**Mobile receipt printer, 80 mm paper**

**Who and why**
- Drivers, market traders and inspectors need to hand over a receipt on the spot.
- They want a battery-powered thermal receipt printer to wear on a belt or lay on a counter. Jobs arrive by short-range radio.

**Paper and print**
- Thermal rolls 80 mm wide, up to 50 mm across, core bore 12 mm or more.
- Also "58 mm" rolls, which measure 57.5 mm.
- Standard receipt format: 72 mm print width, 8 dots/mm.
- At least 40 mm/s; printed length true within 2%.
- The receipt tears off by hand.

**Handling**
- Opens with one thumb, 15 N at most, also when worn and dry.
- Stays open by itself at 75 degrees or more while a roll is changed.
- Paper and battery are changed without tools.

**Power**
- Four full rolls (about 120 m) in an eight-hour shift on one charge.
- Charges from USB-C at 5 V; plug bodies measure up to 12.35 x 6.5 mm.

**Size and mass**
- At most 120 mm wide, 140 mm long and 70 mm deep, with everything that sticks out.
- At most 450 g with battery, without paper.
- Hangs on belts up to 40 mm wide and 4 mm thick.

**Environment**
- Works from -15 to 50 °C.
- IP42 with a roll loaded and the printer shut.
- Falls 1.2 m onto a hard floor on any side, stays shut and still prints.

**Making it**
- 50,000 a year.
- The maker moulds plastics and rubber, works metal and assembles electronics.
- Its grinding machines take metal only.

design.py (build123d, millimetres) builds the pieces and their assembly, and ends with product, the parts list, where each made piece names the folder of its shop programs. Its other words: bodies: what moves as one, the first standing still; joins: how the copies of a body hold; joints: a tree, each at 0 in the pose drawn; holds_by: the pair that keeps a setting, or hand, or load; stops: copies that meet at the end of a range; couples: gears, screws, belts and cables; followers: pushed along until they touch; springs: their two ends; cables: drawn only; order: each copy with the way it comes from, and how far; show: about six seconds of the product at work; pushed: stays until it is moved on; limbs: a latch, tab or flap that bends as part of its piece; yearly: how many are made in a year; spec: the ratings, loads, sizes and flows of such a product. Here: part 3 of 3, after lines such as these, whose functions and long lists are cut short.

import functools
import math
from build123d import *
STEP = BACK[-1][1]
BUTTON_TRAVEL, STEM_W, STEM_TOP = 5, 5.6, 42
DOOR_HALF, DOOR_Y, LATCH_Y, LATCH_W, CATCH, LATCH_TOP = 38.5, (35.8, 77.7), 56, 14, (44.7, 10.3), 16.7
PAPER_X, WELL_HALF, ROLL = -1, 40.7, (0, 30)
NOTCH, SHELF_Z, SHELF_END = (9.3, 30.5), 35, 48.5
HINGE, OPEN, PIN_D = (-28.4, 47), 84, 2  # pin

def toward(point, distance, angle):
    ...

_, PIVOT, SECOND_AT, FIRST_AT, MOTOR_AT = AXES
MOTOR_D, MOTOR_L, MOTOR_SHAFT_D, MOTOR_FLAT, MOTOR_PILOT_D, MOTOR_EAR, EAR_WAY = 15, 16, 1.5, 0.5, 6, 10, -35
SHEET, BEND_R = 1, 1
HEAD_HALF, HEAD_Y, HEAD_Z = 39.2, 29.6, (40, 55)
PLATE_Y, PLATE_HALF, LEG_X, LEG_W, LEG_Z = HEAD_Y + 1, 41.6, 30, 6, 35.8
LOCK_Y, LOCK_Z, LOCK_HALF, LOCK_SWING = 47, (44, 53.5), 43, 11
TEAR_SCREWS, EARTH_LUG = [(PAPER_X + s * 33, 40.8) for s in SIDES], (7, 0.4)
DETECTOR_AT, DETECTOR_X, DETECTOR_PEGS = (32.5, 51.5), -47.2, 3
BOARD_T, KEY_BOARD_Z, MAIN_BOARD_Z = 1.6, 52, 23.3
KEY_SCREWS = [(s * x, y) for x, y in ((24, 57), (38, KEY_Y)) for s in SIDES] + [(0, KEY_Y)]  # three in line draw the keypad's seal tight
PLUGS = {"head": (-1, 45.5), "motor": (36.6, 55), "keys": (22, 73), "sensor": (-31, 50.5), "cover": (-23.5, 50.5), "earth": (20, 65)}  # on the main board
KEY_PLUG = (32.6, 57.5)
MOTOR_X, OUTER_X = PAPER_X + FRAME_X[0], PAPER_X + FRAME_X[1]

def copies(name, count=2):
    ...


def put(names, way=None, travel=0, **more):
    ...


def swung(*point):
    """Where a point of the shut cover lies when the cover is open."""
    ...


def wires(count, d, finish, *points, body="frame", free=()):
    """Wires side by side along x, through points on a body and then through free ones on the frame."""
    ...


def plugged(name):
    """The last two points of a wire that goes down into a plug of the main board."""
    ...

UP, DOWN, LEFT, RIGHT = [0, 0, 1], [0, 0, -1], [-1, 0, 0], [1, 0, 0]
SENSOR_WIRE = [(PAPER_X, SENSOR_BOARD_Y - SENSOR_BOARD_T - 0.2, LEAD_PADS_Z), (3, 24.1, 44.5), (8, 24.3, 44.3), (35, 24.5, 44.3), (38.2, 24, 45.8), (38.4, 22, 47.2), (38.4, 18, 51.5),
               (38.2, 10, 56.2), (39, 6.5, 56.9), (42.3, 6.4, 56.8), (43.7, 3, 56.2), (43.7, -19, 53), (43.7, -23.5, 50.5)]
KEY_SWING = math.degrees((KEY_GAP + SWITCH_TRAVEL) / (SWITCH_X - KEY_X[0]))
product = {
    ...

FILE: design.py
    "cables": [
        *wires(8, 0.6, "#b8742a plastic", (PAPER_X, HEAD_Y + 0.7, HEAD_Z[0] - 0.3), (PAPER_X, 30.8, 38), body="head",
               free=[*[(PAPER_X, *p) for p in ((33.5, SHELF_Z), (32.5, 20), (34.3, 17), (36.2, 20), (37, 26))], (*PLUGS["head"], MAIN_BOARD_Z + BOARD_T + 1)]),
        *wires(4, 0.7, "red plastic", *[(MOTOR_X - 6.5, *toward(MOTOR_AT, r, EAR_WAY - 90)) for r in (9, 11)], *plugged("motor")),
        # The leads of the keys and the tear bar lie in a loop, so that they are plugged in with the upper housing lifted off
        *wires(2, 1.6, "grey plastic", (KEY_PLUG[0] + 1.5, KEY_PLUG[1], 55), (39, 56, 54.5), (38, 54, 50.6), (25, 56, 47.5),
               (8, 56, 45), (-2, 63, 42), (4, 72, 40), (18, 73, 38), *plugged("keys")),
        *wires(2, 0.7, "black plastic", (DETECTOR_X - 0.4, DETECTOR_AT[0], DETECTOR_AT[1] - 2.5), (-47.6, 33, 42), (-46, 39, 31.5), (-32, 47, 32), *plugged("cover")),
        *wires(3, 0.5, "black plastic", *[swung(*p) for p in SENSOR_WIRE], body="cover",
               free=[(43.4, -24.4, 47), (42.7, -23.3, 41), (42.6, -24.4, 28), (42.4, -19, 18), (42.3, -6, 17), (42.6, 26, 17), (38, 33.5, 14), (-20, 34, 13), (-26, 35, 26), (-27, 44, 31), *plugged("sensor")]),
        # Earth leads take static from the head plate, to which one is soldered, and from the tear bar
        *wires(1, 1, "green plastic", (6, PLATE_Y + SHEET + 0.3, 41.5), (6, 33.3, 39.5), body="head", free=[(6, 34, 34), (7, 37, 31), (14, 52, 31.5), *plugged("earth")]),
        *wires(1, 1, "green plastic", (TEAR_SCREWS[1][0] + EARTH_LUG[0], TEAR_SCREWS[1][1], 55.7), (41, 43, 56.7), (41.2, 48.5, 56.8), (41, 51.5, 53), (38, 55.5, 47), (24, 56, 41),
               (8, 56, 39), (0, 61, 37), (6, 66, 36), (17, 65, 36), *plugged("earth")),
    ],
    # The IP number is that of the seams, keys and port; the paper bay stays open at its slot and at the hinge's ends
    "spec": {"volts": 7.4, "watts": 9.5, "use": "portable, handheld", "ip": 42, "drop_mm": 1200, "celsius": [-15, 50], "grams": 383,
             "work": [{"drive": "button", "by": "finger", "out": "lock", "travel": LOCK_SWING},
                      {"drive": "motor", "by": "motor", "out": "idler", "newtons": 44, "rated": 3.5}]},  # 27 N mm at the platen
    "order": [
        {"group": "head", "steps": [put("Head plate-1"), put("Thermal head-1", [0, -1, 0], 5)]},
        {"group": "shaft", "steps": [put("Support shaft-1"), put("Idler gear-1", LEFT, 96)]},
        {"group": "lock", "steps": [put("Lock frame-1"), put("Lock weight-1", LEFT, 8)]},
        {"group": "mechanism", "steps": [
            put("Print frame-1"), put("@head", UP, 25), put("@lock", UP, 25), put("@shaft", RIGHT, 96), put(copies("Head spring"), UP, 10),
            put(["Motor-1", "Motor shaft-1"], path=[[-6, 0, 0], [0, 0, 25]]), put(copies("Motor screw, thread lock"), RIGHT, 8), put("Pinion-1", RIGHT, 5),
            put("First gear-1", RIGHT, 8), put("Second gear-1", RIGHT, 8),
            put(copies("Gear pin"), RIGHT, 12), put(["Cover switch-1", "Switch plunger-1"], LEFT, 5)]},
        {"group": "main board", "steps": [put("Main board-1"), put("Battery connector-1", DOWN, 5)]},
        {"group": "key board", "steps": [put("Key board-1"), *[put(list(unit), UP, 5) for unit in zip(copies("Key switch"), copies("Key plunger"))]]},

        {"group": "top", "steps": [
            put("Upper housing-1"), put(["Keypad-1", "Light pipe-1"], DOWN, 35), put("@key board", DOWN, 30), put(copies("Key board screw", len(KEY_SCREWS)), DOWN, 35),
            put("Earth lug-1", DOWN, 30), put("Tear bar-1", DOWN, 30), put(copies("Tear bar screw"), DOWN, 35), put("Release button-1", DOWN, 25)]},
        {"group": "platen", "steps": [put("Platen shaft-1"), put("Platen rubber-1", LEFT, 90), put("Platen bush-1", LEFT, 10), put("Platen bush-2", RIGHT, 12), put("Platen gear-1", RIGHT, 5)]},
        {"group": "sensor", "steps": [put("Sensor board-1"), put("Paper sensor-1", [0, *toward((0, 0), 1, OPEN)], 5)]},
        {"group": "cover", "steps": [
            put("Platen holder-1"), put("@sensor", [0, *toward((0, 0), 1, OPEN + 180)], 5), put("@platen", [0, *toward((0, 0), 1, OPEN + 90)], 12),
            put("Cover-1", [0, *toward((0, 0), 1, OPEN + 90)], 20), put(copies("Holder screw"), [0, *toward((0, 0), 1, OPEN - 90)], 25)]},
        {"group": "roll holder", "steps": [put("Roll spindle-1"), put("Guide disc-1", LEFT, 25), put("Guide disc-2", RIGHT, 25)]},
        {"group": "well", "steps": [
            put("Paper well-1"), put(["Warning label-1", "Loading label-1"], UP, 50), put("@mechanism", UP, 30), put(copies("Frame screw"), UP, 30),
            put(copies("Cover spring"), UP, 20), put("@cover", [0, -1, 0], 30), put("Hinge pin-1", RIGHT, 95)]},
        put("Lower housing-1"), put("Insert-1", DOWN, 12), put("@main board", UP, 25), put(copies("Main board screw", 4), UP, 25), put("Port flap-1", UP, 15),
        # The well goes in with its cover and with the sensor's lead laid down its side; all leads are plugged in before the top goes on
        put("@well", UP, 45), put(copies("Well screw"), UP, 60), put("@top", path=[[0, 0, 33], [0, 120, 0]]), put(copies("Case screw", 4), DOWN, 50), put("@roll holder", path=[[0, 0, 20], [0, 10, 40]]),
        put("Contact seal-1", DOWN, 25), put("Battery pack-1", DOWN, 25), put("Battery door-1", [0.3, 0, -1], 10, turn={"at": [-DOOR_HALF, LATCH_Y, STEP], "axis": [0, 1, 0], "angle": 35}),
        put("Belt clip-1", DOWN, 10), put("Wave washer-1", DOWN, 10), put("Clip screw-1", DOWN, 15),
    ],

    "show": [
        {"move": {"left disc": 10, "right disc": 10}, "seconds": 0.7}, {"move": {"left disc": 0, "right disc": 0}, "seconds": 0.5}, {"move": {"cover": OPEN}, "seconds": 1.2},
        {"move": {"power key": KEY_SWING}, "seconds": 0.2}, {"light": True, "seconds": 0.3}, {"move": {"power key": 0, "feed key": KEY_SWING}, "seconds": 0.2},
        {"move": {"motor": 9000}, "seconds": 1.6, "steady": True}, {"move": {"feed key": 0, "button": BUTTON_TRAVEL}, "seconds": 0.4},
        {"move": {"cover": 0}, "seconds": 0.8}, {"move": {"button": 0}, "seconds": 0.3},
    ],
}
